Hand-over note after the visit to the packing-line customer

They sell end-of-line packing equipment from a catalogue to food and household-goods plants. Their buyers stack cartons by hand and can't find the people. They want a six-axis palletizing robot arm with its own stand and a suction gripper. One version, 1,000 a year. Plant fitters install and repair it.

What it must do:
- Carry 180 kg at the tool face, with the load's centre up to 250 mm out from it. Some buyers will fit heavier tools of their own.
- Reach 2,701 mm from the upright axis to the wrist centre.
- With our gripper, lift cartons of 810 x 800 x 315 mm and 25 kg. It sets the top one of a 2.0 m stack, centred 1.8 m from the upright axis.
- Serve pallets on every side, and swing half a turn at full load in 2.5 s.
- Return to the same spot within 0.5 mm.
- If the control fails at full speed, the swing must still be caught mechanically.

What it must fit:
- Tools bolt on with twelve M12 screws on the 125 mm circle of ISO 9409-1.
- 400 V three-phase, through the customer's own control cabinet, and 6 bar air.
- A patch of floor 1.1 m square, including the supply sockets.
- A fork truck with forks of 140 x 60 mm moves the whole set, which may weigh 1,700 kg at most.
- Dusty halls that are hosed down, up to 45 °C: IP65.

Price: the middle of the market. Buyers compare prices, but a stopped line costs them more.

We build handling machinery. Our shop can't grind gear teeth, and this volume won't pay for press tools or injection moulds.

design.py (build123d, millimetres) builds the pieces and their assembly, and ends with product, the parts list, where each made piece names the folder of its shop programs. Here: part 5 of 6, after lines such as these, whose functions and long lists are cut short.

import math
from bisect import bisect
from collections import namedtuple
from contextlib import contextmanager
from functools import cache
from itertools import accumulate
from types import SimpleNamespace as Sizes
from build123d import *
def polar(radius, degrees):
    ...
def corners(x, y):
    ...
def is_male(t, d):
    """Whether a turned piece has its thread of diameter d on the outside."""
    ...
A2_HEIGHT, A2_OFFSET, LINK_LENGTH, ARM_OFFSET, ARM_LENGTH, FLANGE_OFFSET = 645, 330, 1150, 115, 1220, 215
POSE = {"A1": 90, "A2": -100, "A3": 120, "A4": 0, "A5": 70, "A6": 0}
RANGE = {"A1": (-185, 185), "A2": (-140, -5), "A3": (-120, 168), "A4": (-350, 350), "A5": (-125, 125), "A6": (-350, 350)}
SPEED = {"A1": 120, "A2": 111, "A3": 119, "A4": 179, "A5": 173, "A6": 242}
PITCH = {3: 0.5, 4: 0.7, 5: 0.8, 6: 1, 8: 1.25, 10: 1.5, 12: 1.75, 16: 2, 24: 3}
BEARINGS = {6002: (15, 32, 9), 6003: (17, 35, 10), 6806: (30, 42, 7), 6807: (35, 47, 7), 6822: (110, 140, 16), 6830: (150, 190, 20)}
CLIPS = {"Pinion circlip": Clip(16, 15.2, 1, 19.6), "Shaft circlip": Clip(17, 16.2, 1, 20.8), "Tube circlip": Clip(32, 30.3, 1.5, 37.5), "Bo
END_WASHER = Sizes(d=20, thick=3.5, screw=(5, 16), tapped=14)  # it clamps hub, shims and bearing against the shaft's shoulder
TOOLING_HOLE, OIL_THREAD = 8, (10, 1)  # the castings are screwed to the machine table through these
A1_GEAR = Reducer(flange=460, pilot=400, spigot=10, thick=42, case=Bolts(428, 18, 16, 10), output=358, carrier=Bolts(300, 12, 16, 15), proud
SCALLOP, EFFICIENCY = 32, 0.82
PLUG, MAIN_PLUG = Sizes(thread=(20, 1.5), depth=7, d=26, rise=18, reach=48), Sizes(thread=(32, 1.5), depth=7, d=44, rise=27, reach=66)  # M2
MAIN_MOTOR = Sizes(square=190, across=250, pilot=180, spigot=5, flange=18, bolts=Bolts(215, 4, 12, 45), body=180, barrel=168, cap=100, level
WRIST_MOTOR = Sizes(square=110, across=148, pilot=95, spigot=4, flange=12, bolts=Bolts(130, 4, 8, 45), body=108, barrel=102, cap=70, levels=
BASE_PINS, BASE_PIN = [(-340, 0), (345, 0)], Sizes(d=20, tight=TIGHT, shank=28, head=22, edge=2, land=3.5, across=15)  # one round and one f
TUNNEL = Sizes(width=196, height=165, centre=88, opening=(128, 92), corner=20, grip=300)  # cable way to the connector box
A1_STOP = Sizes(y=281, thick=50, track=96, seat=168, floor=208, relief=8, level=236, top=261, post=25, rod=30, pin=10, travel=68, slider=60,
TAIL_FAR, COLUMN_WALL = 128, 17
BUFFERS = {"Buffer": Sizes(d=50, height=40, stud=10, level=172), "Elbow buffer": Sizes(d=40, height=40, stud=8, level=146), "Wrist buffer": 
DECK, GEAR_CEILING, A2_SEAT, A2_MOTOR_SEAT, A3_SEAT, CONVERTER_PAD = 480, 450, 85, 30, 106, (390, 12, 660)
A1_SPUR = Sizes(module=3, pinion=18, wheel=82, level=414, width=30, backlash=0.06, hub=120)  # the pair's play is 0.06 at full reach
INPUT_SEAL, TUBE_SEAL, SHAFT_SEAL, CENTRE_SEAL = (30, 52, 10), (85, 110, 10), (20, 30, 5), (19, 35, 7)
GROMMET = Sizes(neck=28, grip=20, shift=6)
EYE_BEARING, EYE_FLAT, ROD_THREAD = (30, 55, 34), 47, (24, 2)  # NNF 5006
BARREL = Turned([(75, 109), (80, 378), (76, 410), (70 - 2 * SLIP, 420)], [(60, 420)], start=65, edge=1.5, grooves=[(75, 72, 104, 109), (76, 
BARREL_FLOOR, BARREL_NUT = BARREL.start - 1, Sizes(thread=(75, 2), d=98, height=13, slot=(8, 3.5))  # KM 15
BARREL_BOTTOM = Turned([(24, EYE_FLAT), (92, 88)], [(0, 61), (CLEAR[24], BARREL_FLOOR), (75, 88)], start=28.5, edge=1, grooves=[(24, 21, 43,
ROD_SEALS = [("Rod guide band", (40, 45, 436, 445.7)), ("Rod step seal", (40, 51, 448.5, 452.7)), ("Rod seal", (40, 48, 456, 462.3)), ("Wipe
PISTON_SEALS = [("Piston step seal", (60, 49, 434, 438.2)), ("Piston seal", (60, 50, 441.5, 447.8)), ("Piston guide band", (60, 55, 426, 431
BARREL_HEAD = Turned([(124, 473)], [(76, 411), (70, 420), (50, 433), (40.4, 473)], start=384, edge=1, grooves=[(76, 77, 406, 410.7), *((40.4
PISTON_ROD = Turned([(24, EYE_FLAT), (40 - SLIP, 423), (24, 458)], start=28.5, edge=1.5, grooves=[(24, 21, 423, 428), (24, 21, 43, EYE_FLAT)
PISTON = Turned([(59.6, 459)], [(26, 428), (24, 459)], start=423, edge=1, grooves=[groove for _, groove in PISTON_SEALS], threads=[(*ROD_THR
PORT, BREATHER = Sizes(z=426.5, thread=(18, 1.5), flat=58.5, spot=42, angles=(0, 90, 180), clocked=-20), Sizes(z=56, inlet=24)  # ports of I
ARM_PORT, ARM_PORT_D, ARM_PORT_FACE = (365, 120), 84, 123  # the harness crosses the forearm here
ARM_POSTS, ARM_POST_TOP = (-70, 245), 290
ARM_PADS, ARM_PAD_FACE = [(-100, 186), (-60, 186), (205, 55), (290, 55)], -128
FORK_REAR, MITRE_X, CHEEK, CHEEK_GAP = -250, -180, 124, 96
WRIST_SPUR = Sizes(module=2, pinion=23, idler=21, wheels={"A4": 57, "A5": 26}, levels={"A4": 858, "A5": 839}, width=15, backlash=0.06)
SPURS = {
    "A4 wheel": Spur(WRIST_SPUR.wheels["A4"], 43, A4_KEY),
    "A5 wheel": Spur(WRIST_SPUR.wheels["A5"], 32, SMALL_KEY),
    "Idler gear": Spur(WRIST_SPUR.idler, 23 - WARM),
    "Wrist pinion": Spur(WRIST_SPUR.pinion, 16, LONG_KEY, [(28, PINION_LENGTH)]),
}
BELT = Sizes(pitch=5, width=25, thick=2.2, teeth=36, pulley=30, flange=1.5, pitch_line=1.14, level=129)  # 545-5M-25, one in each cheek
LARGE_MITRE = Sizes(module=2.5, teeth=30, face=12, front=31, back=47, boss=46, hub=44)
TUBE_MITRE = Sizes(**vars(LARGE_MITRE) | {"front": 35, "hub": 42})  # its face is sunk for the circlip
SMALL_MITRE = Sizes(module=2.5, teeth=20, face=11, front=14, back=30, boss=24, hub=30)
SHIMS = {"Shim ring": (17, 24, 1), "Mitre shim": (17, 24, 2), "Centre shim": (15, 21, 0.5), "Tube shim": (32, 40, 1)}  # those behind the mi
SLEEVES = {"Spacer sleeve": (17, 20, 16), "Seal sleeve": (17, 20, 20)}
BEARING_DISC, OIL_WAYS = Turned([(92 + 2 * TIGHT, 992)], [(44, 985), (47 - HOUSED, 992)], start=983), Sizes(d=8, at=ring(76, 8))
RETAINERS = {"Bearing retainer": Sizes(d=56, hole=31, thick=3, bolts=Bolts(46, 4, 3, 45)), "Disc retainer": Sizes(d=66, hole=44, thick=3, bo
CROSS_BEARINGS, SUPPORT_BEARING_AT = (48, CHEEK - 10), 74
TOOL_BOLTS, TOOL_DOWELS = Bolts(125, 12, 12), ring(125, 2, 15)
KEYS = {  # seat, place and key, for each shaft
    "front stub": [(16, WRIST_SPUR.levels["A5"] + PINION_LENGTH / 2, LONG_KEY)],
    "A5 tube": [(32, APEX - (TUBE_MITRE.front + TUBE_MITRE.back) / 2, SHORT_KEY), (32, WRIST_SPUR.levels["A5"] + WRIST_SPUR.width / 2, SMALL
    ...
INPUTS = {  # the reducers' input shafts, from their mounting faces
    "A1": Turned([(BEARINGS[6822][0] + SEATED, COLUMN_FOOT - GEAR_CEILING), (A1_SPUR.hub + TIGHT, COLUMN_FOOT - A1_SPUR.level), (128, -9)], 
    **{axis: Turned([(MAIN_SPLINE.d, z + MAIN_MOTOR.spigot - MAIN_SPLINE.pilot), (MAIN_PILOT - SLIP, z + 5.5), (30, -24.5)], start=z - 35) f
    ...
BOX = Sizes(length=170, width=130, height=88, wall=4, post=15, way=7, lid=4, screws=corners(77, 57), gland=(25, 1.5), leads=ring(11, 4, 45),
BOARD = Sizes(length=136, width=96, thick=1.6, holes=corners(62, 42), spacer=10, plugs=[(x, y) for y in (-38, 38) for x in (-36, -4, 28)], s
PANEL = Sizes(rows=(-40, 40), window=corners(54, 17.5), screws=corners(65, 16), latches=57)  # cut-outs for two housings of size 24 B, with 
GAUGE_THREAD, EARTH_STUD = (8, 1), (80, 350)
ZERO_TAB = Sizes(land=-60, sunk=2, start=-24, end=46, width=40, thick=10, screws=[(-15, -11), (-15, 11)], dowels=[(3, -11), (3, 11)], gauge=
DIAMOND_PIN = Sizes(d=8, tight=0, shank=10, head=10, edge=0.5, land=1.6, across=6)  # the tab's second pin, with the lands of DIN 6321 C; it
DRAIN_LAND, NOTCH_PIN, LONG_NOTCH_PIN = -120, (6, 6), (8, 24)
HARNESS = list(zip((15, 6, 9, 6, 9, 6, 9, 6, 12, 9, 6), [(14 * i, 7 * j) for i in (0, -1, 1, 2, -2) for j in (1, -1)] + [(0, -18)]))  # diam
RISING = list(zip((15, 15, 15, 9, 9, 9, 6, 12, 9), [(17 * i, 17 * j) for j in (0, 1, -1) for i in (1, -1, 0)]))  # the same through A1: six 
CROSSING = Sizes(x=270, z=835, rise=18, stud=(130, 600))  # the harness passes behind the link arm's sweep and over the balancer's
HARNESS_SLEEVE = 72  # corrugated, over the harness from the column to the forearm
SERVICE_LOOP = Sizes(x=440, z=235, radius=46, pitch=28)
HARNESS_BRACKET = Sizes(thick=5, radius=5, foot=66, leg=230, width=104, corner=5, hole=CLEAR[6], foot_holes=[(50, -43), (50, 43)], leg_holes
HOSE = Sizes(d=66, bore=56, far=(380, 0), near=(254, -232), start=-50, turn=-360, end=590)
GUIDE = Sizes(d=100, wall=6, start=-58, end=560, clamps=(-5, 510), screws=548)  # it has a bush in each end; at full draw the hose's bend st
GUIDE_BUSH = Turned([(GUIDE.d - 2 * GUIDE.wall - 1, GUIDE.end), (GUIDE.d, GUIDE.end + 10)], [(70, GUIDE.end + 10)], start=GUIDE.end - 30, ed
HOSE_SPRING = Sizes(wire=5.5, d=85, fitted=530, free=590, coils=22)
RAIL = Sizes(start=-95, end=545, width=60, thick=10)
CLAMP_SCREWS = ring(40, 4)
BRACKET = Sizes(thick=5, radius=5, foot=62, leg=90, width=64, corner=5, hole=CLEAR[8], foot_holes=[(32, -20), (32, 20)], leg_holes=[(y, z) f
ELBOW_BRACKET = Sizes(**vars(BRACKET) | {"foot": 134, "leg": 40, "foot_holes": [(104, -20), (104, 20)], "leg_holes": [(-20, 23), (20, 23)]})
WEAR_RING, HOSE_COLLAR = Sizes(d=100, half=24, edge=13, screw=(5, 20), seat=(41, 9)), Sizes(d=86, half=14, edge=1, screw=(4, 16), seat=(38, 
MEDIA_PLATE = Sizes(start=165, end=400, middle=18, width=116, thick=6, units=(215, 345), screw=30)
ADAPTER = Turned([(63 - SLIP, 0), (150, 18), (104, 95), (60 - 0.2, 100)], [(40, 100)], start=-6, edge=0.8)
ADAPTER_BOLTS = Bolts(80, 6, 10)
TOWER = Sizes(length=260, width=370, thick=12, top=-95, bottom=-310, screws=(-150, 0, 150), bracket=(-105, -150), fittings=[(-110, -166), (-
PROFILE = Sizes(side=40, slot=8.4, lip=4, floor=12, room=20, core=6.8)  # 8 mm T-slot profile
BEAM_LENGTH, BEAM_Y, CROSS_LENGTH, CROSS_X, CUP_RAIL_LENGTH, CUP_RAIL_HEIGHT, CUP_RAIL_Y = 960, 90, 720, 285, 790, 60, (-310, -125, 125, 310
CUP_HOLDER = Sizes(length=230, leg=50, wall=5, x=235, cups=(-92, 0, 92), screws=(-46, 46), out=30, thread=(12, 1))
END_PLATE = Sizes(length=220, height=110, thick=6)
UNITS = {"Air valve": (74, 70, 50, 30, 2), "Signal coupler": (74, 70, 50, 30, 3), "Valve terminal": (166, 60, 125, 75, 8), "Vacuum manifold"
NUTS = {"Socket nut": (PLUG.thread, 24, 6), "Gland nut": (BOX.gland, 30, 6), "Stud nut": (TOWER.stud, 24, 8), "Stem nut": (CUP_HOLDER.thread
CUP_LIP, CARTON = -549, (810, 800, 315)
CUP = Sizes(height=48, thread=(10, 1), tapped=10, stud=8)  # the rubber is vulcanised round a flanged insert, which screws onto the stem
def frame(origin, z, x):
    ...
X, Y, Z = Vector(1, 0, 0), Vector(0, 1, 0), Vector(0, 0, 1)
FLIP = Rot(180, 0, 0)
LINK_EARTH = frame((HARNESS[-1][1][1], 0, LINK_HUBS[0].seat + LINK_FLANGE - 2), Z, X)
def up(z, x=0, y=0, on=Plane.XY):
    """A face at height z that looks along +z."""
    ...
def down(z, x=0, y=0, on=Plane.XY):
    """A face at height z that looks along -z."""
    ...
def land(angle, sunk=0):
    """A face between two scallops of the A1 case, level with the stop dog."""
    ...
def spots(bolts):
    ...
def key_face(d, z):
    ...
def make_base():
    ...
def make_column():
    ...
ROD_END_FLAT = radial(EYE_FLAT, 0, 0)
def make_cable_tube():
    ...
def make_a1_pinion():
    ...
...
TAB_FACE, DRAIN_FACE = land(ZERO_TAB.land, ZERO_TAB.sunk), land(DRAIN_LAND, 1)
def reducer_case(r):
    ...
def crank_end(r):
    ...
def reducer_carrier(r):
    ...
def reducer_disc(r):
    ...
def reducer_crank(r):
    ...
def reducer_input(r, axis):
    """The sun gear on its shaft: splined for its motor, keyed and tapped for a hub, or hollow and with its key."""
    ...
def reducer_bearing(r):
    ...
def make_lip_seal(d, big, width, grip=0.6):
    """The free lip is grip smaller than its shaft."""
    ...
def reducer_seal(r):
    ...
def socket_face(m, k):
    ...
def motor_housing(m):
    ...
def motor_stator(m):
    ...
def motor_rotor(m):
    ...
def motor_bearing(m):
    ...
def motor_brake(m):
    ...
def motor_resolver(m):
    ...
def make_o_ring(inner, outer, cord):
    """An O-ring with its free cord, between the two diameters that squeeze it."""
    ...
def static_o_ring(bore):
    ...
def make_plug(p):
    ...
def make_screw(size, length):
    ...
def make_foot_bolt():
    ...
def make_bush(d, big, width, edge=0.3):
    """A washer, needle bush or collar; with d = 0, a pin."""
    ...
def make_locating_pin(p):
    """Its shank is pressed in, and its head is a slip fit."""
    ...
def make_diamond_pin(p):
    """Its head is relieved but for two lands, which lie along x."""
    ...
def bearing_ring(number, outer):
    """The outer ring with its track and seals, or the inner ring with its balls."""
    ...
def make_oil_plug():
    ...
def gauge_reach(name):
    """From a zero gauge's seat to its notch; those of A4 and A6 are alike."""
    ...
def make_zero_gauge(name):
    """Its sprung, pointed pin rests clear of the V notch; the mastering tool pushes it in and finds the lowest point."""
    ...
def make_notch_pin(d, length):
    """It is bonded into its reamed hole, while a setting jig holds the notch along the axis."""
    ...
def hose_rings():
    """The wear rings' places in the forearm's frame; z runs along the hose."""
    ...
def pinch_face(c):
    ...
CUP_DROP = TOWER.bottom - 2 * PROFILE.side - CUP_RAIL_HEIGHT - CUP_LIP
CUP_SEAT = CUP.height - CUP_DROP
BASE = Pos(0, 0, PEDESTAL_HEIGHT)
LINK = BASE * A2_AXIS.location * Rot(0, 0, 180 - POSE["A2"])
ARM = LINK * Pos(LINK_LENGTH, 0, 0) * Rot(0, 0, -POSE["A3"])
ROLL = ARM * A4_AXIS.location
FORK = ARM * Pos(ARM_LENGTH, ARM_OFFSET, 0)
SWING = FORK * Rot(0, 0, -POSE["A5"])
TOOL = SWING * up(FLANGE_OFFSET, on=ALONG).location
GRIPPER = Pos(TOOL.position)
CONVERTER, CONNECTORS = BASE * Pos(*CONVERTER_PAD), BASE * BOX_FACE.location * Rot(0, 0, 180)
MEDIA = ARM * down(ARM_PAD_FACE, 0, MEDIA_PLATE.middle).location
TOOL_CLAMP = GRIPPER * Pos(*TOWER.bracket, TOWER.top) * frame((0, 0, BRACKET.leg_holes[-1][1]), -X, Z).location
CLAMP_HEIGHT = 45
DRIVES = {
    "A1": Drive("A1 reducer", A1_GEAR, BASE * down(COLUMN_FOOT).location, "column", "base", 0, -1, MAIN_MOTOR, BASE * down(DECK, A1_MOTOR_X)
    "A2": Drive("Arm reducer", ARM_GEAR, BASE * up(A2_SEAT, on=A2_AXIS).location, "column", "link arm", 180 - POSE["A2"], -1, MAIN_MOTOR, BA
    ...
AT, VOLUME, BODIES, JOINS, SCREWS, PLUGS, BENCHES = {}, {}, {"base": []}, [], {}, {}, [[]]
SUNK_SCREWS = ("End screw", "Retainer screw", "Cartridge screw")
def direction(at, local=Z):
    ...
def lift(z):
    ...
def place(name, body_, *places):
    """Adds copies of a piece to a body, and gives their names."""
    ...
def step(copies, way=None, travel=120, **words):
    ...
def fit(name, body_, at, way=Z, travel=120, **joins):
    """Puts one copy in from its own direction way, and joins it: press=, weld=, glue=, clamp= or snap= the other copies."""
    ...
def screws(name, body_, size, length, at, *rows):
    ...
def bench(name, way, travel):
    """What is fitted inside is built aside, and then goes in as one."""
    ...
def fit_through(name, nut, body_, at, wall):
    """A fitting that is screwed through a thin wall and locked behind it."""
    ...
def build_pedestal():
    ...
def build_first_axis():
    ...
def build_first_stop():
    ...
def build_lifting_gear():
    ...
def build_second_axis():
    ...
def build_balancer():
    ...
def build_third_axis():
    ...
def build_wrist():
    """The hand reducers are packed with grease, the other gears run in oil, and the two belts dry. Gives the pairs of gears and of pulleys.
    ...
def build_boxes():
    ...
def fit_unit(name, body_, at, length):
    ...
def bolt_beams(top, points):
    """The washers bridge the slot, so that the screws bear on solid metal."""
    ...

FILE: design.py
def build_gripper():
    g, t, side, h = GRIPPER, TOWER, PROFILE.side, CUP_HOLDER
    along_x, along_y = frame((0, 0, 0), X, Y).location, frame((0, 0, 0), Y, -X).location
    cross_top, rail_top = t.bottom - side, t.bottom - 2 * side
    rail_middle = rail_top - CUP_RAIL_HEIGHT / 2
    fit("Adapter", "flange", TOOL)
    screws("Adapter screw", "flange", 12, 35, TOOL * lift(ADAPTER.outside[1][1]), spots(TOOL_BOLTS))
    with bench("gripper", -Z, 200):
        for x in (-CROSS_X, CROSS_X):
            fit("Cross beam", "flange", g * Pos(x, 0, cross_top - side / 2) * along_y, Y)
            top = g * Pos(x, 0, cross_top) * Rot(0, 0, 90)
            step(place("Slot nut M8", "flange", top * Pos(-BEAM_Y, 0)), -Y, 320)
            step(place("Slot nut M5", "flange", *(top * Pos(way * UNITS["Vacuum manifold"][3], 0) for way in (-1, 1))), Y, 460)
            step(place("Slot nut M8", "flange", top * Pos(BEAM_Y, 0)), Y, 320)
            fit_unit("Vacuum manifold", "flange", top, 16)
        for y in CUP_RAIL_Y:
            outward = g * Pos(0, y) * Rot(0, 0, 0 if y > 0 else 180)
            with bench(f"cup rail at {y}", -Z, 100):
                rail = fit("Cup rail", "flange", g * Pos(0, y, rail_middle) * along_x)
                slot = outward * frame((0, side / 2, rail_middle), Y, X).location
                points = [(x + u, 0) for x in (-h.x, h.x) for u in h.screws]
                step(place("Slot nut M8", "flange", *(slot * Pos(*p) for p in points), *(g * Pos(x, y, rail_top) for x in (-CROSS_X, CROSS_X))), X, CUP_RAIL_LENGTH)
                for end in (up(CUP_RAIL_LENGTH / 2), down(-CUP_RAIL_LENGTH / 2)):
                    fit("Rail cap", "flange", AT["Cup rail"][-1] * end.location, travel=15, press=rail)
                for x in (-h.x, h.x):
                    fit("Cup holder", "flange", outward * Pos(x, side / 2, rail_top - CUP_RAIL_HEIGHT - h.wall) * along_x, X)
                screws("Holder screw", "flange", 8, 16, slot * lift(h.wall), points)
                stems = [outward * Pos(x + u, side / 2 + h.out, rail_top - CUP_RAIL_HEIGHT) for x in (-h.x, h.x) for u in h.cups]
                step(place("Cup stem", "flange", *stems), Z, 100)
                step(place("Stem nut", "flange", *(at * lift(-h.wall) * FLIP for at in stems)), -Z, 70)
                for at in stems:
                    step([copy for part in ("Cup insert", "Suction cup") for copy in place(part, "flange", at * lift(-CUP_DROP))], -Z, 40)
            bolt_beams(g * lift(cross_top), [(x, y) for x in (-CROSS_X, CROSS_X)])
        for y in (-BEAM_Y, BEAM_Y):
            fit("Main beam", "flange", g * Pos(0, y, t.bottom - side / 2) * along_x, Y)
        step(place("Slot nut M8", "flange", *(g * Pos(x, y, t.bottom) for x, y in TOWER_FEET)), X, BEAM_LENGTH)
        bolt_beams(g * lift(t.bottom), corners(CROSS_X, BEAM_Y))
        fit("Tower bottom", "flange", g * lift(t.bottom))
        screws("Tower foot screw", "flange", 8, 22, g * lift(t.bottom + t.thick), TOWER_FEET)
        fit_unit("Valve terminal", "flange", g * Pos(0, VALVE_SCREWS[0][1], t.bottom + t.thick), 16)
        for way in (-1, 1):
            wall = g * frame((way * (t.length / 2 - t.thick), 0, TOWER_MIDDLE), X * way, Y * way).location
            fit("Tower side", "flange", wall, Y)
            ejector, filter_ = (wall * Pos(way * y, z - TOWER_MIDDLE, t.thick) for y, z in t.fittings)
            step(place("Ejector", "flange", ejector) + place("Vacuum switch", "flange", ejector), X * way, 30)
            fit("Stud nut", "flange", ejector * lift(-t.thick) * FLIP, travel=12)
            fit_through("Vacuum filter", "Stud nut", "flange", filter_, t.thick)
            end = g * frame((way * BEAM_LENGTH / 2, 0, t.bottom - side / 2), X * way, Y * way).location
            fit("End plate", "flange", end)
            screws("End plate screw", "flange", 8, 20, end * lift(END_PLATE.thick), [(-BEAM_Y, 0), (BEAM_Y, 0)])
            fit_unit("Distance sensor", "flange", end * lift(END_PLATE.thick) * Rot(0, 0, 90), 12)
        screws("Tower screw", "flange", 6, 25, g * down(t.bottom).location, *([p] for p in TOWER_SCREWS))
        fit("Tower top", "flange", g * lift(t.top - t.thick))
        screws("Tower screw", "flange", 6, 25, g * lift(t.top), TOWER_SCREWS)
        bracket = g * Pos(*t.bracket, t.top)
        fit("Hose bracket", "flange", bracket)
        screws("Bracket screw", "flange", 8, 16, bracket * lift(BRACKET.thick), BRACKET.foot_holes)
        fit("Hose clamp", "flange", TOOL_CLAMP)
        screws("Clamp screw", "flange", 8, 14, TOOL_CLAMP * down(-BRACKET.thick).location, CLAMP_SCREWS[1::2])
    screws("Gripper screw", "flange", 10, 30, g * down(t.top - t.thick).location, spots(ADAPTER_BOLTS))


def fit_collar(at, hose, travel):
    collar = fit("Hose collar", "forearm", at, travel=travel, clamp=hose)
    screws("Collar screw", "forearm", *HOSE_COLLAR.screw, at * pinch_face(HOSE_COLLAR).location, [(0, 0)])
    return collar


def build_hose_package():
    rail, guide = ARM * frame((0, ARM_POST_TOP, 0), Y, X).location, ARM * frame((0, *HOSE.far), X, Y).location
    for name, side in (("Far port bush", up(ARM_PORT_FACE, *ARM_PORT)), ("Near port bush", down(-ARM_PORT_FACE, *ARM_PORT))):
        fit(name, "forearm", ARM * side.location, travel=40, press="Forearm-1")
    fit("Media plate", "forearm", MEDIA)
    screws("Media plate screw", "forearm", 8, 16, MEDIA * lift(MEDIA_PLATE.thick), [(x, MEDIA_PLATE.middle - y) for x, y in ARM_PADS[2:]])
    for name, x in zip(("Air valve", "Signal coupler"), MEDIA_PLATE.units):
        fit_unit(name, "forearm", MEDIA * Pos(x, MEDIA_PLATE.middle, MEDIA_PLATE.thick), 12)
    with bench("hose rail", direction(rail), 60):
        fit("Hose rail", "forearm", rail)
        clamps = [fit("Guide clamp", "forearm", rail * Pos(x, 0, RAIL.thick)) for x in GUIDE.clamps]
        screws("Guide clamp screw", "forearm", 8, 20, rail * FLIP, [(x + u, v) for x in GUIDE.clamps for u, v in CLAMP_SCREWS[1::2]])
    screws("Rail screw", "forearm", 12, 30, rail * lift(RAIL.thick), [(x, 0) for x in ARM_POSTS])
    fit("Guide tube", "forearm", guide, -Z, 650, clamp=clamps)
    bracket = ARM * frame(((ARM_PADS[0][0] + ARM_PADS[1][0]) / 2, HOSE.near[0] - CLAMP_HEIGHT, ARM_PAD_FACE), -Y, -Z).location
    with bench("elbow hose clamp", -Y, 60):
        fit("Elbow bracket", "forearm", bracket)
        clamp = fit("Hose clamp", "forearm", bracket * frame((ELBOW_BRACKET.foot_holes[0][0], 0, 0), -Z, Y).location)
        screws("Clamp screw", "forearm", 8, 14, bracket * lift(ELBOW_BRACKET.thick), ELBOW_BRACKET.foot_holes)
    screws("Bracket screw", "forearm", 8, 16, bracket * Plane.YZ.offset(ELBOW_BRACKET.thick).location, ELBOW_BRACKET.leg_holes)
    start = GUIDE_BUSH.start - HOSE_SPRING.fitted
    with bench("hose", -direction(guide), 850):
        hose = fit("Hose", "forearm", ARM, clamp=clamp)
        fit("Guide bush", "forearm", guide * GUIDE_ENDS[1].location, -Z, 700)
        fit_collar(guide * lift(start - HOSE_COLLAR.half), hose, 650)
    fit("Hose spring", "forearm", guide * lift(start), travel=620)
    fit("Guide bush", "forearm", guide)
    for end in GUIDE_ENDS:
        for side in guide_screws(GUIDE.d, end):
            screws("Guide bush screw", "forearm", 4, 14, guide * side.location, [(0, 0)])
    coupler = fit_collar(guide * lift(HOSE.end), hose, 30)
    with bench("wrist hose", direction(guide), HOSE_COLLAR.half + 2):
        hose = fit("Wrist hose", "forearm", ARM, clamp=coupler)
        step(rings := place("Wear ring", "forearm", *(ARM * at.location for at in hose_rings())), along=hose)
        JOINS.extend([ring_, hose, "clamp"] for ring_ in rings)
        for at in AT["Wear ring"]:
            screws("Wear ring screw", "forearm", *WEAR_RING.screw, at * pinch_face(WEAR_RING).location, [(0, 0)])


# ================================================================ cables
def run(body_, at, *stations, lane=(0, 0)):
    """Stations (point, way, across) in the frame at; the lane sets a cable beside the others of its bundle."""
    through = []
    for point, way, across in stations:
        way = Vector(way).normalized()
        other = way.cross(Vector(across)).normalized()
        through.append([body_, (at * Pos(Vector(point) + other.cross(way) * lane[0] + other * lane[1])).position, direction(at, way)])
    return through


def backward(through):
    return [[body_, point, -way] for body_, point, way in through[::-1]]


def into_plug(axis, k):
    plug = DRIVES[axis].motor.plugs[k][2]
    return run(DRIVES[axis].motor_on, PLUGS[axis][k], ((plug.reach, 0, plug.rise), -X, Y))


def from_base(socket, lane):
    """From the back of a socket in the connector box, up through the hollow A1."""
    panel = run("base", CONNECTORS, (socket.origin, -socket.z_dir, socket.x_dir))
    return panel + run("base", BASE, ((0, TUNNEL.grip, TUNNEL.centre), -Y, X), ((0, 110, TUNNEL.centre), -Y, X), ((0, 0, 205), Z, X), lane=lane) + run("column", BASE, ((0, 0, DECK + 40), Z, X), lane=lane)


def over_motor(lane):
    return run("column", BASE, ((115, 45, 880), (1, 0.35, 0), -Y), lane=lane)


def into_link(lane):
    """Through the clamp on the column, round the balancer, and into the link arm on A2, where the harness twists."""
    x, z = CROSSING.x, CROSSING.z
    deck = run("column", BASE, ((x, 150, z), Y, X), ((x, 195, z), Y, X), ((x, 410, z), Y, X), ((x - 150, 575, z - 40), (-1, 0.1, -0.6), (0.3, 1, -1)), ((-180, 540, 655), (-1, -0.3, -0.2), -Z), lane=lane)
    return deck + run("link arm", LINK, ((0, 0, 374), -Z, Y), ((0, 0, 318), -Z, Y), lane=lane)


def through_link(lane):
    """Up the link arm, and out of it on A3."""
    inside = run("link arm", LINK, ((75, 0, 256), X, Y), ((190, 0, 256), X, Y), ((600, 0, 238), X, Y), ((850, 0, 242), X, Y), ((960, 0, 262), X, Y), ((1088, 0, 267), X, Y), *(((LINK_LENGTH + GROMMET.shift, 0, z), Z, Y) for z in (330, 360)), lane=lane)
    return into_link(lane) + inside + run("forearm", ARM, ((175, 57, 485), (3, 1, 0), Y), ((*ARM_PORT, 300), -Z, X), lane=lane)


def across_forearm(lane):
    return run("forearm", ARM, ((*ARM_PORT, 130), -Z, X), ((*ARM_PORT, -130), -Z, X), lane=lane)


def service_loop(beside):
    """One turn of a coil between the harness' sleeve and the far port."""
    s, turns = SERVICE_LOOP, range(270, 541, 90)
    centre = lambda angle: Vector(s.x, ARM_PORT[1] - beside + s.pitch * min((angle - turns[0]) / 180, 1), s.z)
    spoke = lambda angle: Plane.XZ.from_local_coords(polar(1, angle))
    return run("forearm", ARM, *((centre(angle) + spoke(angle) * s.radius, spoke(angle + 90), Y) for angle in turns))


def to_motor(axis, k, lane):
    """The last stretch of a power (k = 0) or resolver (k = 1) cable."""
    s = 18 * k
    if axis == "A1":
        return run("column", BASE, ((5, -60, 660 + 2 * s), (0, -1, 1.5), X)) + into_plug(axis, k)
    if axis == "A2":
        return run("column", BASE, ((-60, -60 - s, 600), (-1, -0.8, 0), Z), ((-165, -165 - s, 535), (-1, -0.6, -0.2), Z)) + into_plug(axis, k)
    if axis == "A3":
        last = across_forearm(lane) + run("forearm", ARM, ((300, 10, -245 - s), (-1, -1, -0.4), Z), ((175, -105, -290 - 2 * s), -X, Z))
    elif axis == "A6":
        last = service_loop(lane[1]) + run("forearm", ARM, ((*ARM_PORT, 130), -Z, X), ((*ARM_PORT, 94), -Z, X), lane=lane) + run("forearm", ARM, ((470, 85 - s, 50 - s), X, Y))
    else:
        z = 45 + 30 * (axis == "A5") + 12 * k
        last = run("forearm", ARM, ((345, 215, z + 105), (-0.4, 1, -1), X), ((220, 268, z), -X, Y), ((-90, 268, z), -X, Y))
        if axis == "A4":
            last += run("forearm", ARM, ((-204 - s, 254, -55), -Z, Y), ((-204 - s, 185, -130), -Y, X), ((-210 - s, 108, -108 + s), (-0.6, -0.5, 1), Y))
    return through_link(lane) + last + into_plug(axis, k)


def from_board(x, y, lead, over=False):
    """From a plug on the converter board, out through a hole of the gland; over: and on over the A1 motor."""
    side, lane = math.copysign(BOX.entries[1][0], y or 1), BOX.leads[lead]
    inside = run("column", CONVERTER, ((x, y, BOARD.spacer + BOARD.thick), Z, Y)) + run("column", CONVERTER, ((12 - BOX.length / 2, side, BOX.entries[0][1]), -X, Y), ((-17 - BOX.length / 2, side, BOX.entries[0][1]), -X, Y), lane=lane)
    return inside + run("column", BASE, ((252, side, 775), (-0.2, 0, 1), Y), *[((130, side, 836), -X, Y)] * over, lane=lane)


def free_hose(lane=(0, 0)):
    """The hanging end of the hose, from the last wear ring to the clamp on the gripper."""
    last = hose_rings()[-1].offset(WEAR_RING.half)
    return run("forearm", ARM, (last.origin, last.z_dir, Z), lane=lane) + run("flange", TOOL_CLAMP, ((30, 0, CLAMP_HEIGHT), -X, Y), ((-28, 0, CLAMP_HEIGHT), -X, Y), lane=lane)


def through_hose(lane):
    near, far = Vector(HOSE.turn, *HOSE.near), Vector(HOSE.turn, *HOSE.far)
    across = X.cross(far - near)
    bend = (near + far) / 2 - X * (far - near).length / 2
    rings = [(at.origin, at.z_dir, Z) for at in hose_rings()]
    return run("forearm", ARM, ((HOSE.start + 10, *HOSE.near), -X, across), (near, -X, across), (bend, far - near, across), (far, X, across), ((HOSE.end, *HOSE.far), X, Z), *rings, lane=lane) + free_hose(lane)


def cables():
    cable = lambda d, colour, *parts: {"d": d, "finish": f"{colour} rubber", "through": [point for part in parts for point in part]}
    lanes, rising = ([lane for _, lane in bundle] for bundle in (HARNESS, RISING))
    down_the_well = lambda y: run("column", BASE, ((20, y, 760), -Z, Y))
    data, supply, bus = (from_base(wall_socket(k).offset(-12), lane) for k, lane in enumerate(rising[6:]))
    gripper = lambda *stations: run("flange", GRIPPER, *((point, way, (0.3, 0.5, 0.7)) for point, way in stations))
    arm = lambda *stations: run("forearm", ARM, *((point, way, (0.3, 0.5, 0.7)) for point, way in stations))
    out = []
    for n, axis in enumerate(DRIVES):
        power, feedback = lanes[max(2 * n - 4, 0)], lanes[max(2 * n - 3, 0)]
        out.append(cable(RISING[n][0], "black", from_base(up(BOX.height + BOX.lid - 14, -2 * rising[n][0], PANEL.rows[n // 3]), rising[n]), over_motor(power) * (n > 1), to_motor(axis, 0, power)))
        turn_down = {"A1": run("column", BASE, ((30, -70, 792), -Z, Y)), "A2": down_the_well(-45)}.get(axis, [])
        out.append(cable(6, "dark grey", from_board(*BOARD.plugs[n], n % 3, n < 2), turn_down, to_motor(axis, 1, feedback)[axis == "A1":]))
    out.append(cable(6, "grey", data, backward(from_board(*BOARD.supply, 3, True) + down_the_well(28))))
    (air, signal), top, z = MEDIA_PLATE.units, UNITS["Air valve"][1] / 2 - 1, ARM_PAD_FACE - 25
    x, y, under = (GRIPPER.inverse() * TOOL_CLAMP * Pos(-60, 0, CLAMP_HEIGHT)).position
    valves = TOWER.bottom + TOWER.thick + UNITS["Valve terminal"][2]
    out += [
        cable(12, "#1f78d1", supply, over_motor(lanes[8]), through_link(lanes[8]), across_forearm(lanes[8]), arm(((330, 90, -225), (-1, -0.4, -0.3)), ((air + 15, 0, ARM_PAD_FACE - MEDIA_PLATE.thick - UNITS["Air valve"][2]), Z))),
        cable(9, "black", bus, over_motor(lanes[9]), through_link(lanes[9]), across_forearm(lanes[9]), arm(((480, 150, -175), X), ((588, 55, -165), -Y), ((500, -52, -160), -X), ((signal + 23, -10, z), (-1, 0.3, 0)))),
        cable(14, "#1f78d1", arm(((air + 15, top, z), (0.6, 1, 0)), ((275, 130, -175), (-0.3, 1, -0.2)), ((110, 243, -230), (-1, 0.2, -0.1))), through_hose((10, 0)), gripper(((x, y - 40, under - 75), (0.1, -1, -1)), ((-90, -262, -222), (1, 0, -0.4)), ((-40, -179, valves - 70), Y))),
        cable(14, "light grey", arm(((signal + 10, top, z), (0.2, 1, 0)), ((300, 190, -195), (-1, 1, -0.3)), ((110, 261, -232), (-1, 0.1, 0))), through_hose((-10, 0)), gripper(((x, y - 55, under - 45), (0.2, -1, -0.8)), ((-30, -275, -190), (1, 0, -0.5)), ((45, -179, valves - 70), Y))),
    ]
    for (along, high), plug in zip(BOX.sockets, BOARD.service):
        out.append(cable(4, "grey", run("column", CONVERTER, ((along, 12 - BOX.width / 2, high), Y, X), ((*plug, BOARD.spacer + BOARD.thick), -Z, X))))
    out.append(cable(5, "black", arm(((signal - 10, -top, z), (0.3, -1, 0)), (((signal + air) / 2, -125, z), -X), ((air + 10, -top, z), (0.3, 1, 0)))))
    x, z = CROSSING.stud
    earth = run("column", BASE, ((x, TAIL_FAR + 10, z + 4), Z, X), ((x + 10, 95, 790), (0.3, -0.2, 1), X))
    out.append(cable(6, "#9bb52a", earth, into_link(lanes[10]), run("link arm", LINK, (LINK_EARTH.offset(22).origin, -Z, X))))
    manifold = TOWER.bottom - PROFILE.side + UNITS["Vacuum manifold"][2]
    (y, high), (_, low) = TOWER.fittings
    for way in (-1, 1):
        wall = way * TOWER.length / 2
        out.append(cable(8, "#1f78d1", gripper(((way * 40, -150, valves), Z), ((way * 68, -130, high + 30), (way, 0.4, 0)), ((wall - way * 20, y, high), (way, 0, -0.5)))))
        out.append(cable(12, "#1f78d1", gripper(((wall + way * 205, y, high), X * way), ((wall + way * 250, y, (high + low) / 2), -Z), ((wall + way * 165, y, low), -X * way))))
        out.append(cable(14, "#1f78d1", gripper(((wall + way * 50, y + 39, low), Y), ((wall + way * 60, -10, -130), (way * 0.4, 0.2, 1)), ((way * 300, 0, -130), (way, 0, -1)), ((way * 345, 0, -240), -Z), ((way * CROSS_X, 0, manifold), (-way, 0, -1.5)))))
        out.append(cable(5, "black", gripper(((way * 60, -179, -262), -Y), ((way * 170, -222, -240), (way, 0, 0.3)), ((wall + way * 165, y - 15, high), Y))))
        out.append(cable(5, "black", gripper(((way * 60, -179, -282), -Y), ((way * 150, -215, -292), X * way), ((way * 465, -170, -292), (way, 0.3, 0)), ((way * (BEAM_LENGTH / 2 + 18), -21, TOWER.bottom - 20), Y))))
    for stem in AT["Cup stem"]:
        x, y, z = (GRIPPER.inverse() * stem * lift(42)).position
        x0, y0 = math.copysign(CROSS_X, x) + (x - math.copysign(CUP_HOLDER.x, x)) / 9, y / 9
        out.append(cable(6, "#1f78d1", gripper(((x0, y0, manifold), (0, math.copysign(1, y), 1)), (((2 * x0 + x) / 3, math.copysign(BEAM_Y, y), -298), (x - x0, y, 0)), ((x, y, z), -Z))))
    return out


def conduits():
    """The hose's hanging end, and the harness' sleeves: round A2, up the link arm, and round A3."""
    way = through_link((0, 0))
    return [{"d": d, "finish": "black rubber", "through": through} for d, through in ((HOSE.d, free_hose()), *((HARNESS_SLEEVE, part) for part in (way[1:6], way[8:11], way[14:])))]


# ================================================================ the list of pieces
ORANGE, BLACK, GREY = "#f26a21 paint", "black paint", "#b4b7b8 paint"
IRON, CAST_ALUMINIUM, ALUMINIUM, EXTRUDED = "ductile iron", "aluminium A356", "aluminium 6061-T6", "aluminium 6063-T6"
MADE = [
    (IRON, BLACK, ["Base", "Barrel head"]),
    (IRON, "steel", ["Piston"]),
    (IRON, ORANGE, ["Column", "Link arm", "Fork", "Swing housing"]),
    (CAST_ALUMINIUM, ORANGE, ["Forearm", "Belt cover"]),
    (ALUMINIUM, ORANGE, ["Wrist plate"]),
    ("aluminium 7075-T6", ORANGE, ["Gear housing", "Nose ring"]),
    ("aluminium 7075-T6", "aluminium", ["Trunnion", "A5 cap"]),
    (ALUMINIUM, "aluminium", ["Tower top", "Tower bottom", "Tower side", "End plate"]),
    (ALUMINIUM, BLACK, ["Adapter", "Hose rail"]),
    (EXTRUDED, "aluminium", ["Main beam", "Cross beam", "Cup rail", "Cup holder"]),
    (EXTRUDED, BLACK, ["Connector box", "Converter box"]),
    ("mild steel S235", GREY, ["Pedestal foot", "Pedestal front", "Pedestal side", "Pedestal band", "Pedestal top", "Fork tube"]),
    ("mild steel S235", ORANGE, ["Link cover", "Zero tab", "Tail cover"]),
    ("mild steel S235", BLACK, ["Converter lid", "Connector panel", "Hose bracket", "Elbow bracket", "Harness bracket", "Media plate", "Crush tube"]),
    ("structural steel S355", "steel", ["Cable tube", "Shaft tube", "Roller plate", *RETAINERS]),
    ("structural steel S355", BLACK, ["Barrel", "Barrel bottom", "Elbow flange"]),
    ("structural steel S355", "#8d9092 paint", ["Fork frame"]),
    ("wear steel 450 HB", ORANGE, ["Stop dog"]),
    ("alloy steel 42CrMo4", BLACK, ["Stop bridge", "Stop slider"]),
    ("case-hardening steel 16MnCr5", "steel", ["A6 shaft", "Front stub", "Rear stub", "Idler stud", *SPURS]),
    ("alloy steel 42CrMo4", "steel", ["A1 pinion", "A1 wheel", "A5 tube", "A5 cross shaft", "A6 cross shaft", "Pivot pin", "Tool flange", "Stop rod"]),
    ("steel C45", "steel", ["Cartridge", "Bearing disc"]),
    ("steel C45", BLACK, ["Rod end"]),
    ("steel C45", "chrome", ["Piston rod"]),
    ("spring steel", "blackened steel", ["Hose spring"]),
    ("ABS", "#2e2e30 plastic", ["Sleeve half"]),
    ("acetal (POM)", "black plastic", ["Slide ring half", "Guide bush"]),
    ("HDPE", "black plastic", ["Guide tube"]),
    ("FR4", "green plastic", ["Converter board"]),
]


def thread(size, start, end, male=False):
    d, pitch = size if isinstance(size, tuple) else (size, PITCH[size])
    return {"male": male, "d": d, "pitch": pitch, "from": start, "to": end}


def bought(name, finish, grams, material="steel", threads=(), **words):
    return {"bought": name, "finish": finish, "material": material, "grams": round(grams, 1), **({"threads": list(threads)} if threads else {}), **words}

def pieces():
    stud = lambda size, depth: [thread(size, (0, 0, 0), (0, 0, -depth), True)]
    hole = lambda size, at, depth, point=(0, 0): thread(size, at.from_local_coords(point), at.from_local_coords((*point, -depth)))
    out = {name: {"folder": name.lower().replace(" ", "_"), "material": material, "finish": finish} for material, finish, names in MADE for name in names}
    # The screws of the drives are of class 12.9, in the forearm's aluminium (T6) of class 10.9. All threads go in with a locker that also seals them.
    out |= {name: {"bought": f"ISO{10642 if name in SUNK_SCREWS else 4762} M{size}x{length}", "finish": "blackened steel"} for name, (size, length) in SCREWS.items()}
    for name, t in (("Barrel", BARREL), ("Barrel bottom", BARREL_BOTTOM), ("Barrel head", BARREL_HEAD), ("Piston", PISTON), ("Piston rod", PISTON_ROD)):
        out[name]["threads"] = [thread((d, pitch), (0, 0, z0), (0, 0, z1), is_male(t, d)) for d, pitch, z0, z1 in t.threads]
    out["Rod end"]["threads"] = [thread(ROD_THREAD, ROD_END_FLAT.origin, (EYE_BEARING[1] / 2, 0, 0))]
    for axis, d in DRIVES.items():
        r, counts = d.gear, {f"{axis} input gear": 1} | {f"{d.name} {part}": n for part, n in (("case", 1), ("carrier", 1), ("disc", 2), ("crank", 3), ("bearing", 2))}
        unit = f"{'hollow ' * bool(r.bore)}two-stage cycloidal reducer, {r.flange} flange, {r.ratio:.0f}:1, {r.rated} N m"
        density = 1000 * r.kg / sum(n * VOLUME[name] for name, n in counts.items())  # the catalogue mass, shared among the parts
        out |= {name: bought(unit, ORANGE if name.endswith("case") else "steel", density * VOLUME[name]) for name in counts}
        out[f"{d.name} carrier"]["threads"] = [thread(r.carrier.size, (x, y, r.length), (x, y, crank_end(r) + 2)) for x, y in spots(r.carrier)]
        out[f"{d.name} seal"] = bought(unit, "black rubber", VOLUME[f"{d.name} seal"] / 500, "rubber FKM")
        out |= {name: bought(unit, "black rubber", 2, "rubber NBR") for name in (f"{d.name} O-ring", f"{d.name} face seal") if name in AT}
    out["A1 reducer case"]["threads"] = [hole(8, land(angle), 17) for angle in DOG_LANDS] + [hole(6, TAB_FACE, 14, point) for point in ZERO_TAB.screws] + [hole(OIL_THREAD, DRAIN_FACE, 12)]
    for axis in ("A5", "A6"):
        out[f"{axis} input gear"]["threads"] = [hole(END_WASHER.screw[0], down(INPUTS[axis].start), END_WASHER.tapped)]
    for kind, m, unit in (("Main motor", MAIN_MOTOR, "AC servo motor 400 V 7 kW 30 N m with splined hollow shaft, 24 V brake for 30 N m, resolver (ratio 0.286) and thermistor"), ("Wrist motor", WRIST_MOTOR, "AC servo motor 400 V 2.8 kW 9.5 N m with splined hollow shaft, 24 V brake, resolver (ratio 0.286) and thermistor")):
        sockets = [hole(plug.thread, socket_face(m, k), plug.depth + 1) for k, (*_, plug) in enumerate(m.plugs)]
        out[f"{kind} housing"] = bought(unit, BLACK, 240 * m.kg, "aluminium", sockets)
        out |= {f"{kind} {part}": bought(unit, finish, share * m.kg) for part, finish, share in (("stator", "copper", 360), ("rotor", "steel", 230), ("brake", "blackened steel", 125), ("resolver", "brass", 15), ("bearing", "steel", 15))}
        out[f"{kind} O-ring"] = bought(unit, "black rubber", 2, "rubber NBR")
    out["Main motor rotor"]["threads"] = [hole(MAIN_MOTOR.draw_screw, up(MAIN_MOTOR.spigot - MAIN_MOTOR.socket), 2 * MAIN_MOTOR.draw_screw)]
    for number, (d, big, width) in BEARINGS.items():
        name = bought(f"sealed ball bearing {number} C{4 if number == 6003 else 3}, {d} x {big} x {width}", "steel", (big**2 - d**2) * width / 450)
        out |= {f"Bearing {number} {side} ring": name for side in ("inner", "outer")}
    for name, size in (("Input seal", INPUT_SEAL), ("Tube seal", TUBE_SEAL), ("Shaft seal", SHAFT_SEAL), ("Centre seal", CENTRE_SEAL)):
        out[name] = bought("radial shaft seal DIN 3760 {} x {} x {}".format(*size), "black rubber", size[1] * size[2] / 30, "rubber FKM")
    for name, (d, root, z0, z1) in ROD_SEALS + PISTON_SEALS:
        kind, material = ("split guide band of phenolic fabric", "phenolic laminate") if "band" in name else ("energised polyurethane step seal" if "step" in name else "polyurethane wiper" if name == "Wiper" else "polyurethane U-cup", "TPU")
        out[name] = bought(f"{kind} for 400 bar cylinders, {d} x {root} x {z1 - z0:.1f}", "blue plastic", 1 + VOLUME[name] / 800, material)
    for name, b in BUFFERS.items():
        out[name] = bought(f"polyurethane stop buffer {b.d} x {b.height}, 92 Shore, on a steel foot with M{b.stud} stud", "black rubber", VOLUME[name] / 550, "TPU", stud(b.stud, 13))
    for name in ("A1", "A2", "A3", "A5", "Wrist"):
        out[f"{name} zero gauge"] = bought(f"mastering gauge cartridge M8 x 1 with cap, reach {gauge_reach(name):g}", "steel", 15, threads=stud(GAUGE_THREAD, 10))
    for name, g, bore, grams in (("Small mitre gear", SMALL_MITRE, 15, 110), ("Large mitre gear", LARGE_MITRE, 15, 380), ("Tube mitre gear", TUBE_MITRE, 32, 300)):
        out[name] = bought(f"case-hardened and ground spiral mitre gear, sold in pairs, module {g.module}, {g.teeth} teeth, bore {bore} with keyway", "steel", grams)
    for name, c in CLIPS.items():
        out[name] = bought(f"circlip DIN {471 if c.root < c.d else 472} {c.d} x {c.thick}", "blackened steel", VOLUME[name] / 125, "spring steel", flexible=True)
    for kind, sizes in (("pack of shim rings {} x {}, {} thick in all", SHIMS), ("hardened and ground inner ring IR {} x {} x {}", SLEEVES)):
        out |= {name: bought(kind.format(*size), "steel", VOLUME[name] / 127) for name, size in sizes.items()}
    for name, side in (("Drive pulley", "at"), ("Driven pulley", "away from")):
        out[name] = bought(f"toothed pulley 5M-25 with one flange {side} its hub, {BELT.teeth} teeth, bore 15 H7 with keyway", "steel", 0.00785 * VOLUME[name])
    for name, (size, across, height) in NUTS.items():
        out[name] = bought("lock nut M{} x {}".format(*size), "zinc steel", across * height / 14, threads=[thread(size, (0, 0, 0), (0, 0, height))])
    for name, size in (("Cable tube", "86 x 2"), ("Elbow", "215 x 2"), ("Barrel", "66 x 2"), ("Piston", "20.5 x 3"), ("Wrist", "210 x 2"), ("Cartridge", "76 x 2"), ("Trunnion", "112 x 2")):
        out[f"{name} O-ring"] = bought(f"O-ring {size}, 90 Shore", "black rubber", 1, "rubber NBR")
    clamp_threads = [thread(8, (x, y, 0), (x, y, 11)) for x, y in CLAMP_SCREWS]
    pinch = lambda c: [thread(c.screw[0], (c.seat[0], -1, 0), pinch_face(c).offset(-c.screw[1] - 3).origin)]
    ejector = "multistage vacuum ejector with silencer and 24 V vacuum switch"
    cup = "bellows suction cup 54 with vulcanised-in insert M10 x 1"
    return out | {
        "Foot bolt": {"bought": "ISO4017 M24x70"},
        "Foot washer": {"bought": "ISO7089 M24"},
        "Locating pin": bought("hardened and ground round locating pin 20 x 50, shank p6, head e7", "steel", 121),
        "Flatted pin": bought("hardened and ground diamond locating pin 20 x 50, shank p6, head e7", "steel", 99),
        "Tool dowel": {"bought": "ISO2338 8x20"},
        "Dowel": {"bought": "ISO2338 8x20"},
        "Diamond pin": bought("hardened diamond locating pin 8 x 20, shank m6, head e7", "steel", 7),
        "Small key": bought("parallel key DIN 6885 A 5 x 5 x 14", "steel", 2),
        "Long key": bought("parallel key DIN 6885 A 5 x 5 x 25", "steel", 5),
        "Short key": bought("parallel key DIN 6885 A 5 x 5 x 12", "steel", 2),
        "Needle bush": bought("drawn-cup needle bearing HK 1712", "steel", 12),
        "End washer": bought("countersunk shaft-end washer 20 x 3.5 for M5", "blackened steel", 7),
        "Barrel nut": bought("slotted lock nut KM 15, M75 x 2", "zinc steel", 290, threads=[thread(BARREL_NUT.thread, (0, 0, 0), (0, 0, BARREL_NUT.height))]),
        "Thrust washer": bought("hardened thrust washer AS 1730", "steel", 4),
        "Stop rod pin": bought("hardened and ground dowel pin 10 p6 x 50", "steel", 31),
        "Pivot washer": bought("hardened washer DIN 6340 17 x 45 x 6", "blackened steel", 63),
        "Beam washer": bought("hardened washer DIN 6340 8.4 x 23 x 4", "blackened steel", 11),
        "Cheek belt": bought("carbon-cord toothed belt 545-5M-25", "black rubber", 52, "rubber CR"),
        "Belt roller": bought("eccentric tension roller 40 x 27 on sealed ball bearings", "steel", 210),
        **{f"Eye bearing {side} ring": bought("sealed double-row cylindrical roller bearing NNF 5006, 30 x 55 x 34", "steel", 175) for side in ("inner", "outer")},
        "Breather": bought("sintered breather M10 x 1", "brass", 9, "brass", stud(OIL_THREAD, 8)),
        "Accumulator": bought("diaphragm accumulator 1.4 l, 250 bar, nitrogen at 95 bar, stud end ISO 9974-2 with its seal", BLACK, 5400, threads=stud(PORT.thread, 12)),
        "Pressure gauge": bought("pressure gauge with charging valve and 240 bar safety valve, stud end ISO 9974-2 with its seal", "steel", 150, threads=stud(PORT.thread, 12)),
        "Oil plug": bought("magnetic screw plug DIN 908 M10 x 1 with seal", "zinc steel", 8, threads=stud(OIL_THREAD, 8)),
        "Oil grub": bought("taper screw plug DIN 906 M10 x 1", "zinc steel", 4, threads=stud(OIL_THREAD, 8)),
        "Notch pin": bought("hardened mastering pin with V notch, 6 x 6", "steel", 1),
        "Long notch pin": bought("hardened mastering pin with V notch, 8 x 24", "steel", 9),
        "Centring ring": bought("rubber ring 30 x 43 x 5", "black rubber", 3, "rubber NBR"),
        "Earth stud": bought("earth stud M8 with nut and washers", "brass", 18, "brass", stud(8, 12)),
        "Main power plug": bought("keyed angled power plug M40, 6 poles, 630 V 70 A", "nickel", 420, "zinc", stud(MAIN_PLUG.thread, MAIN_PLUG.depth)),
        "Power plug": bought("keyed angled power plug M23, 6 poles, 630 V 30 A", "nickel", 120, "zinc", stud(PLUG.thread, PLUG.depth)),
        "Feedback plug": bought("keyed angled signal plug M23, 12 poles", "nickel", 110, "zinc", stud(PLUG.thread, PLUG.depth)),
        "Motor socket": bought("coded heavy-duty panel socket, size 24 B, with two locking levers, for three motors: 9 poles of 1000 V 70 A, 6 brake poles and earth", "aluminium", 350, "aluminium"),
        "Panel socket": bought("keyed round panel socket, 12 poles, 24 V", "nickel", 50, "zinc", stud(PLUG.thread, 12)),
        "Air inlet": bought("bulkhead air coupling for 12 mm tube", "brass", 60, "brass", stud(PLUG.thread, 12)),
        "Harness grommet": bought("split rubber cable boot for a 76 hole, eleven leads", "black rubber", 220, "rubber EPDM"),
        "Elbow grommet": bought("split rubber cable boot for a 76 hole, ten leads", "black rubber", 220, "rubber EPDM"),
        "Rail cap": bought("end cap for T-slot profile 40 x 60", "black plastic", 12, "PA6"),
        "Cable gland": bought("split EMC cable gland M25 x 1.5 for four screened leads of 6", "nickel", 75, "brass", stud(BOX.gland, 11)),
        "Blanking pin": bought("rubber blanking pin for a 6 hole", "black rubber", 1, "rubber EPDM"),
        "Far port bush": bought("split rubber cable bush for an 84 hole, six leads", "black rubber", 170, "rubber EPDM"),
        "Near port bush": bought("split rubber cable bush for an 84 hole, four leads", "black rubber", 175, "rubber EPDM"),
        "Base cable grip": bought("split rubber strain relief block for nine leads", "black rubber", 400, "rubber EPDM"),
        "Harness clamp": bought("split strain relief block for eleven leads", "black plastic", 110, "PA6-GF30", [thread(6, (y, 0, 0), (y, 0, 17)) for _, y in HARNESS_BRACKET.foot_holes]),
        "Board spacer": bought("hexagon spacer M3 x 10, male and female", "brass", 2, "brass", stud(3, 6) + [thread(3, (0, 0, BOARD.spacer), (0, 0, 3))]),
        "Hose": bought("highly flexible corrugated polyamide robot conduit, 66 outside, for moving bends of radius 130", "black plastic", 750, "PA12"),
        "Wrist hose": bought("corrugated polyamide conduit, 66 outside, wearing length", "black plastic", 350, "PA6"),
        "Hose clamp": bought("hinged conduit clamp 66", "black plastic", 220, "PA6-GF30", clamp_threads),
        "Guide clamp": bought("hinged tube clamp 100", "black plastic", 400, "PA6-GF30", clamp_threads),
        "Hose collar": bought("split collar for conduit 66", "black plastic", 70, "PA6", pinch(HOSE_COLLAR)),
        "Wear ring": bought("split wear ring for conduit 66", "#38383a plastic", 170, "PA6", pinch(WEAR_RING)),
        "Air valve": bought("soft-start air valve 24 V 3 W with pressure switch", "grey paint", 500, "aluminium"),
        "Signal coupler": bought("field bus coupler 24 V 3 W", "black plastic", 300, "PBT-GF30"),
        "Valve terminal": bought("valve terminal 24 V 10 W, 8 valves for suction and blow-off", "#c9d6cf paint", 1800, "aluminium"),
        "Vacuum manifold": bought("vacuum manifold, 12 ports", "#35606e paint", 250, "aluminium"),
        "Distance sensor": bought("laser distance sensor 24 V 2 W", "white plastic", 120, "ABS"),
        "Ejector": bought(ejector, "black plastic", 300, "aluminium", stud(TOWER.stud, 20)),
        "Vacuum switch": bought(ejector, "#c0283c plastic", 40, "PC"),
        "Vacuum filter": bought("vacuum filter M16 x 1.5", "grey plastic", 350, "PC", stud(TOWER.stud, 20)),
        "Cup stem": bought("sprung level compensator M12 x 1 with M10 x 1 stud", "steel", 70, threads=stud(CUP_HOLDER.thread, 20) + [thread(CUP.thread, (0, 0, CUP_SEAT), (0, 0, CUP_SEAT - CUP.stud), True)]),
        "Suction cup": bought(cup, "#1f7a55 rubber", 18, "rubber NBR"),
        "Cup insert": bought(cup, "aluminium", 8, "aluminium", [hole(CUP.thread, up(CUP.height), CUP.tapped)]),
        "Carton": bought("filled carton 810 x 800 x 315", "#b8966e paint", 25000, "card", prop=True),
        **{f"Slot nut M{size}": bought(f"T-slot nut 8, M{size}", "zinc steel", 9, threads=[thread(size, (0, 0, -3), (0, 0, -PROFILE.lip - 5))]) for size in (5, 8)},
    }


# ================================================================ motion
def motion(w, lever_eye, tail_eye):
    """The joints, the couples of every gear stage, and the drives."""
    hinge = lambda name, on, at, way=Z, **words: {"name": name, "type": "hinge", "on": on, "moves": name, "at": at.position, "axis": direction(at, way), **words}
    couple = lambda follows, drive, between, **words: {"follows": follows, "drive": drive, "between": between, **words}
    links, joints, couples, drives = ["base", "column", "link arm", "forearm", "fork", "swing", "flange"], [], [], []
    before = {"A1": A1_SPUR.wheel / A1_SPUR.pinion, **{axis: wheel / WRIST_SPUR.pinion for axis, wheel in WRIST_SPUR.wheels.items()}}
    held = {"A4": {"after": {"A2": 0}}, "A5": {"after": {"A2": 0, "A4": 0}}}
    for n, (axis, d) in enumerate(DRIVES.items()):
        r, way = d.gear, Z * d.sense * (1 if d.carrier == links[n + 1] else -1)
        ratio = r.ratio - (d.motor_on == d.carrier)
        # the controller ends each range; the crush tubes of A1 and the buffers of A2, A3 and A5 stand 1 to 2 degrees beyond
        joints.append(hinge(axis, links[n], d.at * lift(r.shaft), way, moves=links[n + 1], range=[limit - POSE[axis] for limit in RANGE[axis]], **held.get(axis, {})))
        joints.append(hinge(d.turning, d.carrier if d.motor_on == d.carrier else d.case, d.at * lift(r.hold)))
        joints += [hinge(f"{axis} crank {k + 1}", d.carrier, at * lift(r.hold)) for k, at in enumerate(d.cranks)]
        for k, copy in enumerate(d.disc_copies):  # the discs roll in the pin ring and swing the cranks, whose planets mesh with the input gear
            joints.append(hinge(f"{axis} disc {k + 1}", f"{axis} crank 1", d.cranks[0] * Pos(r.throw * (1 - 2 * k), 0, r.discs + (k + 0.5) * (r.disc_width + 1))))
            couples.append(couple(f"{axis} disc {k + 1}", axis, [copy, d.carrier_copy if d.carrier == links[n + 1] else d.case_copy], ratio=d.sense * r.pins, unit=True))
        couples += [couple(f"{axis} crank {k + 1}", f"{axis} disc 1", [copy, d.disc_copies[0]], ratio=-1, unit=True) for k, copy in enumerate(d.crank_copies)]
        couples.append(couple(d.turning, f"{axis} crank 1", [d.input_copy, d.crank_copies[0]], ratio=-ratio / r.pins, unit=True))
        gain = ratio * before.get(axis, 1) * EFFICIENCY
        # A2's rating leaves out the balancer, which takes up to 6,800 N m of the 10,900 N m at full reach
        drives.append({"joint": axis, "by": d.by, "rated": round(min(r.rated, d.motor.rated * gain), -1), "peak": round(min(2.5 * r.rated, d.motor.peak * gain), -1), "speed": SPEED[axis], "brake": True, **({"with": "A4"} if axis in ("A5", "A6") else {})})
    joints += [
        hinge("A1 rotor", "column", DRIVES["A1"].motor_at),
        hinge("A4 rotor", "forearm", DRIVES["A4"].motor_at),
        hinge("A5 rotor", "forearm", DRIVES["A5"].motor_at),
        hinge("A5 idler", "forearm", AT["Idler gear"][0] * lift(WRIST_SPUR.width / 2)),
        hinge("A5 wheel", "forearm", AT["A5 wheel"][0] * lift(WRIST_SPUR.width / 2)),
        hinge("A5 tube", "fork", ROLL * lift(BEARING_DISC.end)),
        hinge("A5 cross shaft", "fork", FORK * Pos(MITRE_X, 0, CROSS_BEARINGS[0]), -Z),
        hinge("A6 rotor", "fork", ROLL * lift(BEARING_DISC.end), -Z),  # it runs in the motor on the forearm and in the A5 tube
        hinge("A6 cross shaft", "fork", FORK * Pos(MITRE_X, 0, -CROSS_BEARINGS[0]), -Z),
        hinge("A6 idler", "swing", SWING * lift(-CROSS_BEARINGS[0]), -Z),
        hinge("rod", "column", Pos(tail_eye), Y),
        {"name": "barrel", "type": "slide", "on": "rod", "moves": "barrel", "at": (lever_eye + tail_eye) / 2, "axis": (lever_eye - tail_eye).normalized(), "range": [end - (lever_eye - tail_eye).length for end in (BARREL_FLOOR + PISTON.end, BARREL.end + PISTON.start)]},  # from bottom to head
        {"name": "A1 stop", "type": "slide", "on": "base", "moves": "A1 stop", "at": AT["Stop rod"][0].position, "axis": X, "range": [-A1_STOP.travel, A1_STOP.travel]},  # it runs free; the dog pushes it 60 along in the last 12 degrees of A1
    ]
    couples += [
        couple("A1 rotor", "A1 centre gear", ["A1 pinion-1", "A1 wheel-1"], ratio=-before["A1"]),
        couple("A4 rotor", "A4 input", [w.pinions[0], "A4 wheel-1"], ratio=before["A4"]),
        couple("A5 cross shaft", "A5 input", w.pulleys[0], belt="Cheek belt-1"),
        couple("A5 tube", "A5 cross shaft", [w.tube_mitre, w.a5_mitre], ratio=-1),
        couple("A5 idler", "A5 wheel", ["Idler gear-1", "A5 wheel-1"], ratio=-WRIST_SPUR.wheels["A5"] / WRIST_SPUR.idler),
        couple("A5 rotor", "A5 idler", [w.pinions[1], "Idler gear-1"], ratio=-WRIST_SPUR.idler / WRIST_SPUR.pinion),
        couple("A6 idler", "A6 input", [w.idler_mitre, w.nose_mitre], ratio=-1),
        couple("A6 cross shaft", "A6 idler", w.pulleys[1], belt="Cheek belt-2"),
        couple("A6 rotor", "A6 cross shaft", [w.centre_mitre, w.a6_mitre], ratio=-1),
    ]
    key = AT["A5 tube"][0] * key_face(*KEYS["A5 tube"][1][:2]).location  # the A5 wheel is keyed to its tube, so that A5's motor turns with A4 too
    loops = [{"between": ["barrel", "link arm"], "at": lever_eye, "axis": Y}, {"between": ["A5 wheel", "A5 tube"], "at": key.position, "axis": direction(ROLL)}]
    stops = [{"joint": "A1 stop", "at": way * A1_STOP.travel, "between": ["Stop slider-1", f"Crush tube-{k + 1}"]} for k, way in enumerate((-1, 1))]
    return {"joints": joints, "couples": couples, "drives": drives, "loops": loops, "stops": stops}


if __name__ == "__main__":
    build_pedestal()
    build_first_axis()
    build_first_stop()
    build_second_axis()
    build_third_axis()
    wrist = build_wrist()
    build_boxes()
    build_lifting_gear()
    eyes = build_balancer()
    build_gripper()
    build_hose_package()
    fit("Carton", "flange", GRIPPER * lift(CUP_LIP), -Z)

    def copies(name, piece):
        VOLUME[name] = piece.volume
        return [at * piece for at in AT[name]]

    assembly = Compound(children=[
        *copies("Pedestal foot", make_pedestal_foot()),  # Pedestal foot
        *copies("Pedestal front", make_pedestal_front()),  # Pedestal front
        *copies("Pedestal side", make_pedestal_side()),  # Pedestal side
        *copies("Fork tube", make_fork_tube()),  # Fork tube
        *copies("Pedestal band", make_pedestal_band()),  # Pedestal band
        *copies("Pedestal top", make_pedestal_top()),  # Pedestal top
        *copies("Locating pin", make_locating_pin(BASE_PIN)),  # Locating pin
        *copies("Flatted pin", make_diamond_pin(BASE_PIN)),  # Flatted pin
        *copies("Column", make_column()),  # Column
        *copies("Bearing 6822 outer ring", bearing_ring(6822, outer=True)),  # Bearing 6822 outer ring
        *copies("Bearing 6822 inner ring", bearing_ring(6822, outer=False)),  # Bearing 6822 inner ring
        *copies("A1 reducer carrier", reducer_carrier(A1_GEAR)),  # A1 reducer carrier
        *copies("A1 input gear", reducer_input(A1_GEAR, "A1")),  # A1 input gear
        *copies("A1 reducer case", reducer_case(A1_GEAR)),  # A1 reducer case
        *copies("A1 reducer bearing", reducer_bearing(A1_GEAR)),  # A1 reducer bearing
        *copies("A1 reducer seal", reducer_seal(A1_GEAR)),  # A1 reducer seal
        *copies("A1 reducer O-ring", static_o_ring(A1_GEAR.pilot)),  # A1 reducer O-ring
        *copies("A1 reducer crank", reducer_crank(A1_GEAR)),  # A1 reducer crank
        *copies("A1 reducer disc", reducer_disc(A1_GEAR)),  # A1 reducer disc
        *copies("A1 wheel", make_a1_wheel()),  # A1 wheel
        *copies("A1 case screw", make_screw(*SCREWS["A1 case screw"])),  # A1 case screw
        *copies("Cable tube", make_cable_tube()),  # Cable tube
        *copies("Cable tube O-ring", static_o_ring(A1_GEAR.bore)),  # Cable tube O-ring
        *copies("Tube seal", make_lip_seal(*TUBE_SEAL)),  # Tube seal
        *copies("Base", make_base()),  # Base
        *copies("Carrier screw", make_screw(*SCREWS["Carrier screw"])),  # Carrier screw
        *copies("Foot washer", make_bush(25, 44, 4, 0)),  # Foot washer
        *copies("Foot bolt", make_foot_bolt()),  # Foot bolt
        *copies("A1 pinion", make_a1_pinion()),  # A1 pinion
        *copies("Main motor stator", motor_stator(MAIN_MOTOR)),  # Main motor stator
        *copies("Main motor rotor", motor_rotor(MAIN_MOTOR)),  # Main motor rotor
        *copies("Main motor housing", motor_housing(MAIN_MOTOR)),  # Main motor housing
        *copies("Main motor brake", motor_brake(MAIN_MOTOR)),  # Main motor brake
        *copies("Main motor resolver", motor_resolver(MAIN_MOTOR)),  # Main motor resolver
        *copies("Main motor bearing", motor_bearing(MAIN_MOTOR)),  # Main motor bearing
        *copies("Main motor O-ring", make_o_ring(MAIN_MOTOR.pilot - 2.5, MAIN_MOTOR.pilot, 1.5)),  # Main motor O-ring
        *copies("Pinion screw", make_screw(*SCREWS["Pinion screw"])),  # Pinion screw
        *copies("Main motor screw", make_screw(*SCREWS["Main motor screw"])),  # Main motor screw
        *copies("Main power plug", make_plug(MAIN_PLUG)),  # Main power plug
        *copies("Power plug", make_plug(PLUG)),  # Power plug
        *copies("Feedback plug", make_plug(PLUG)),  # Feedback plug
        *copies("Oil plug", make_oil_plug()),  # Oil plug
        *copies("Zero tab", make_zero_tab()),  # Zero tab
        *copies("Dowel", make_bush(0, 8, 20)),  # Dowel
        *copies("Diamond pin", make_diamond_pin(DIAMOND_PIN)),  # Diamond pin
        *copies("Zero tab screw", make_screw(*SCREWS["Zero tab screw"])),  # Zero tab screw
        *copies("Long notch pin", make_notch_pin(*LONG_NOTCH_PIN)),  # Long notch pin
        *copies("A1 zero gauge", make_zero_gauge("A1")),  # A1 zero gauge
        *copies("Stop dog", make_stop_dog()),  # Stop dog
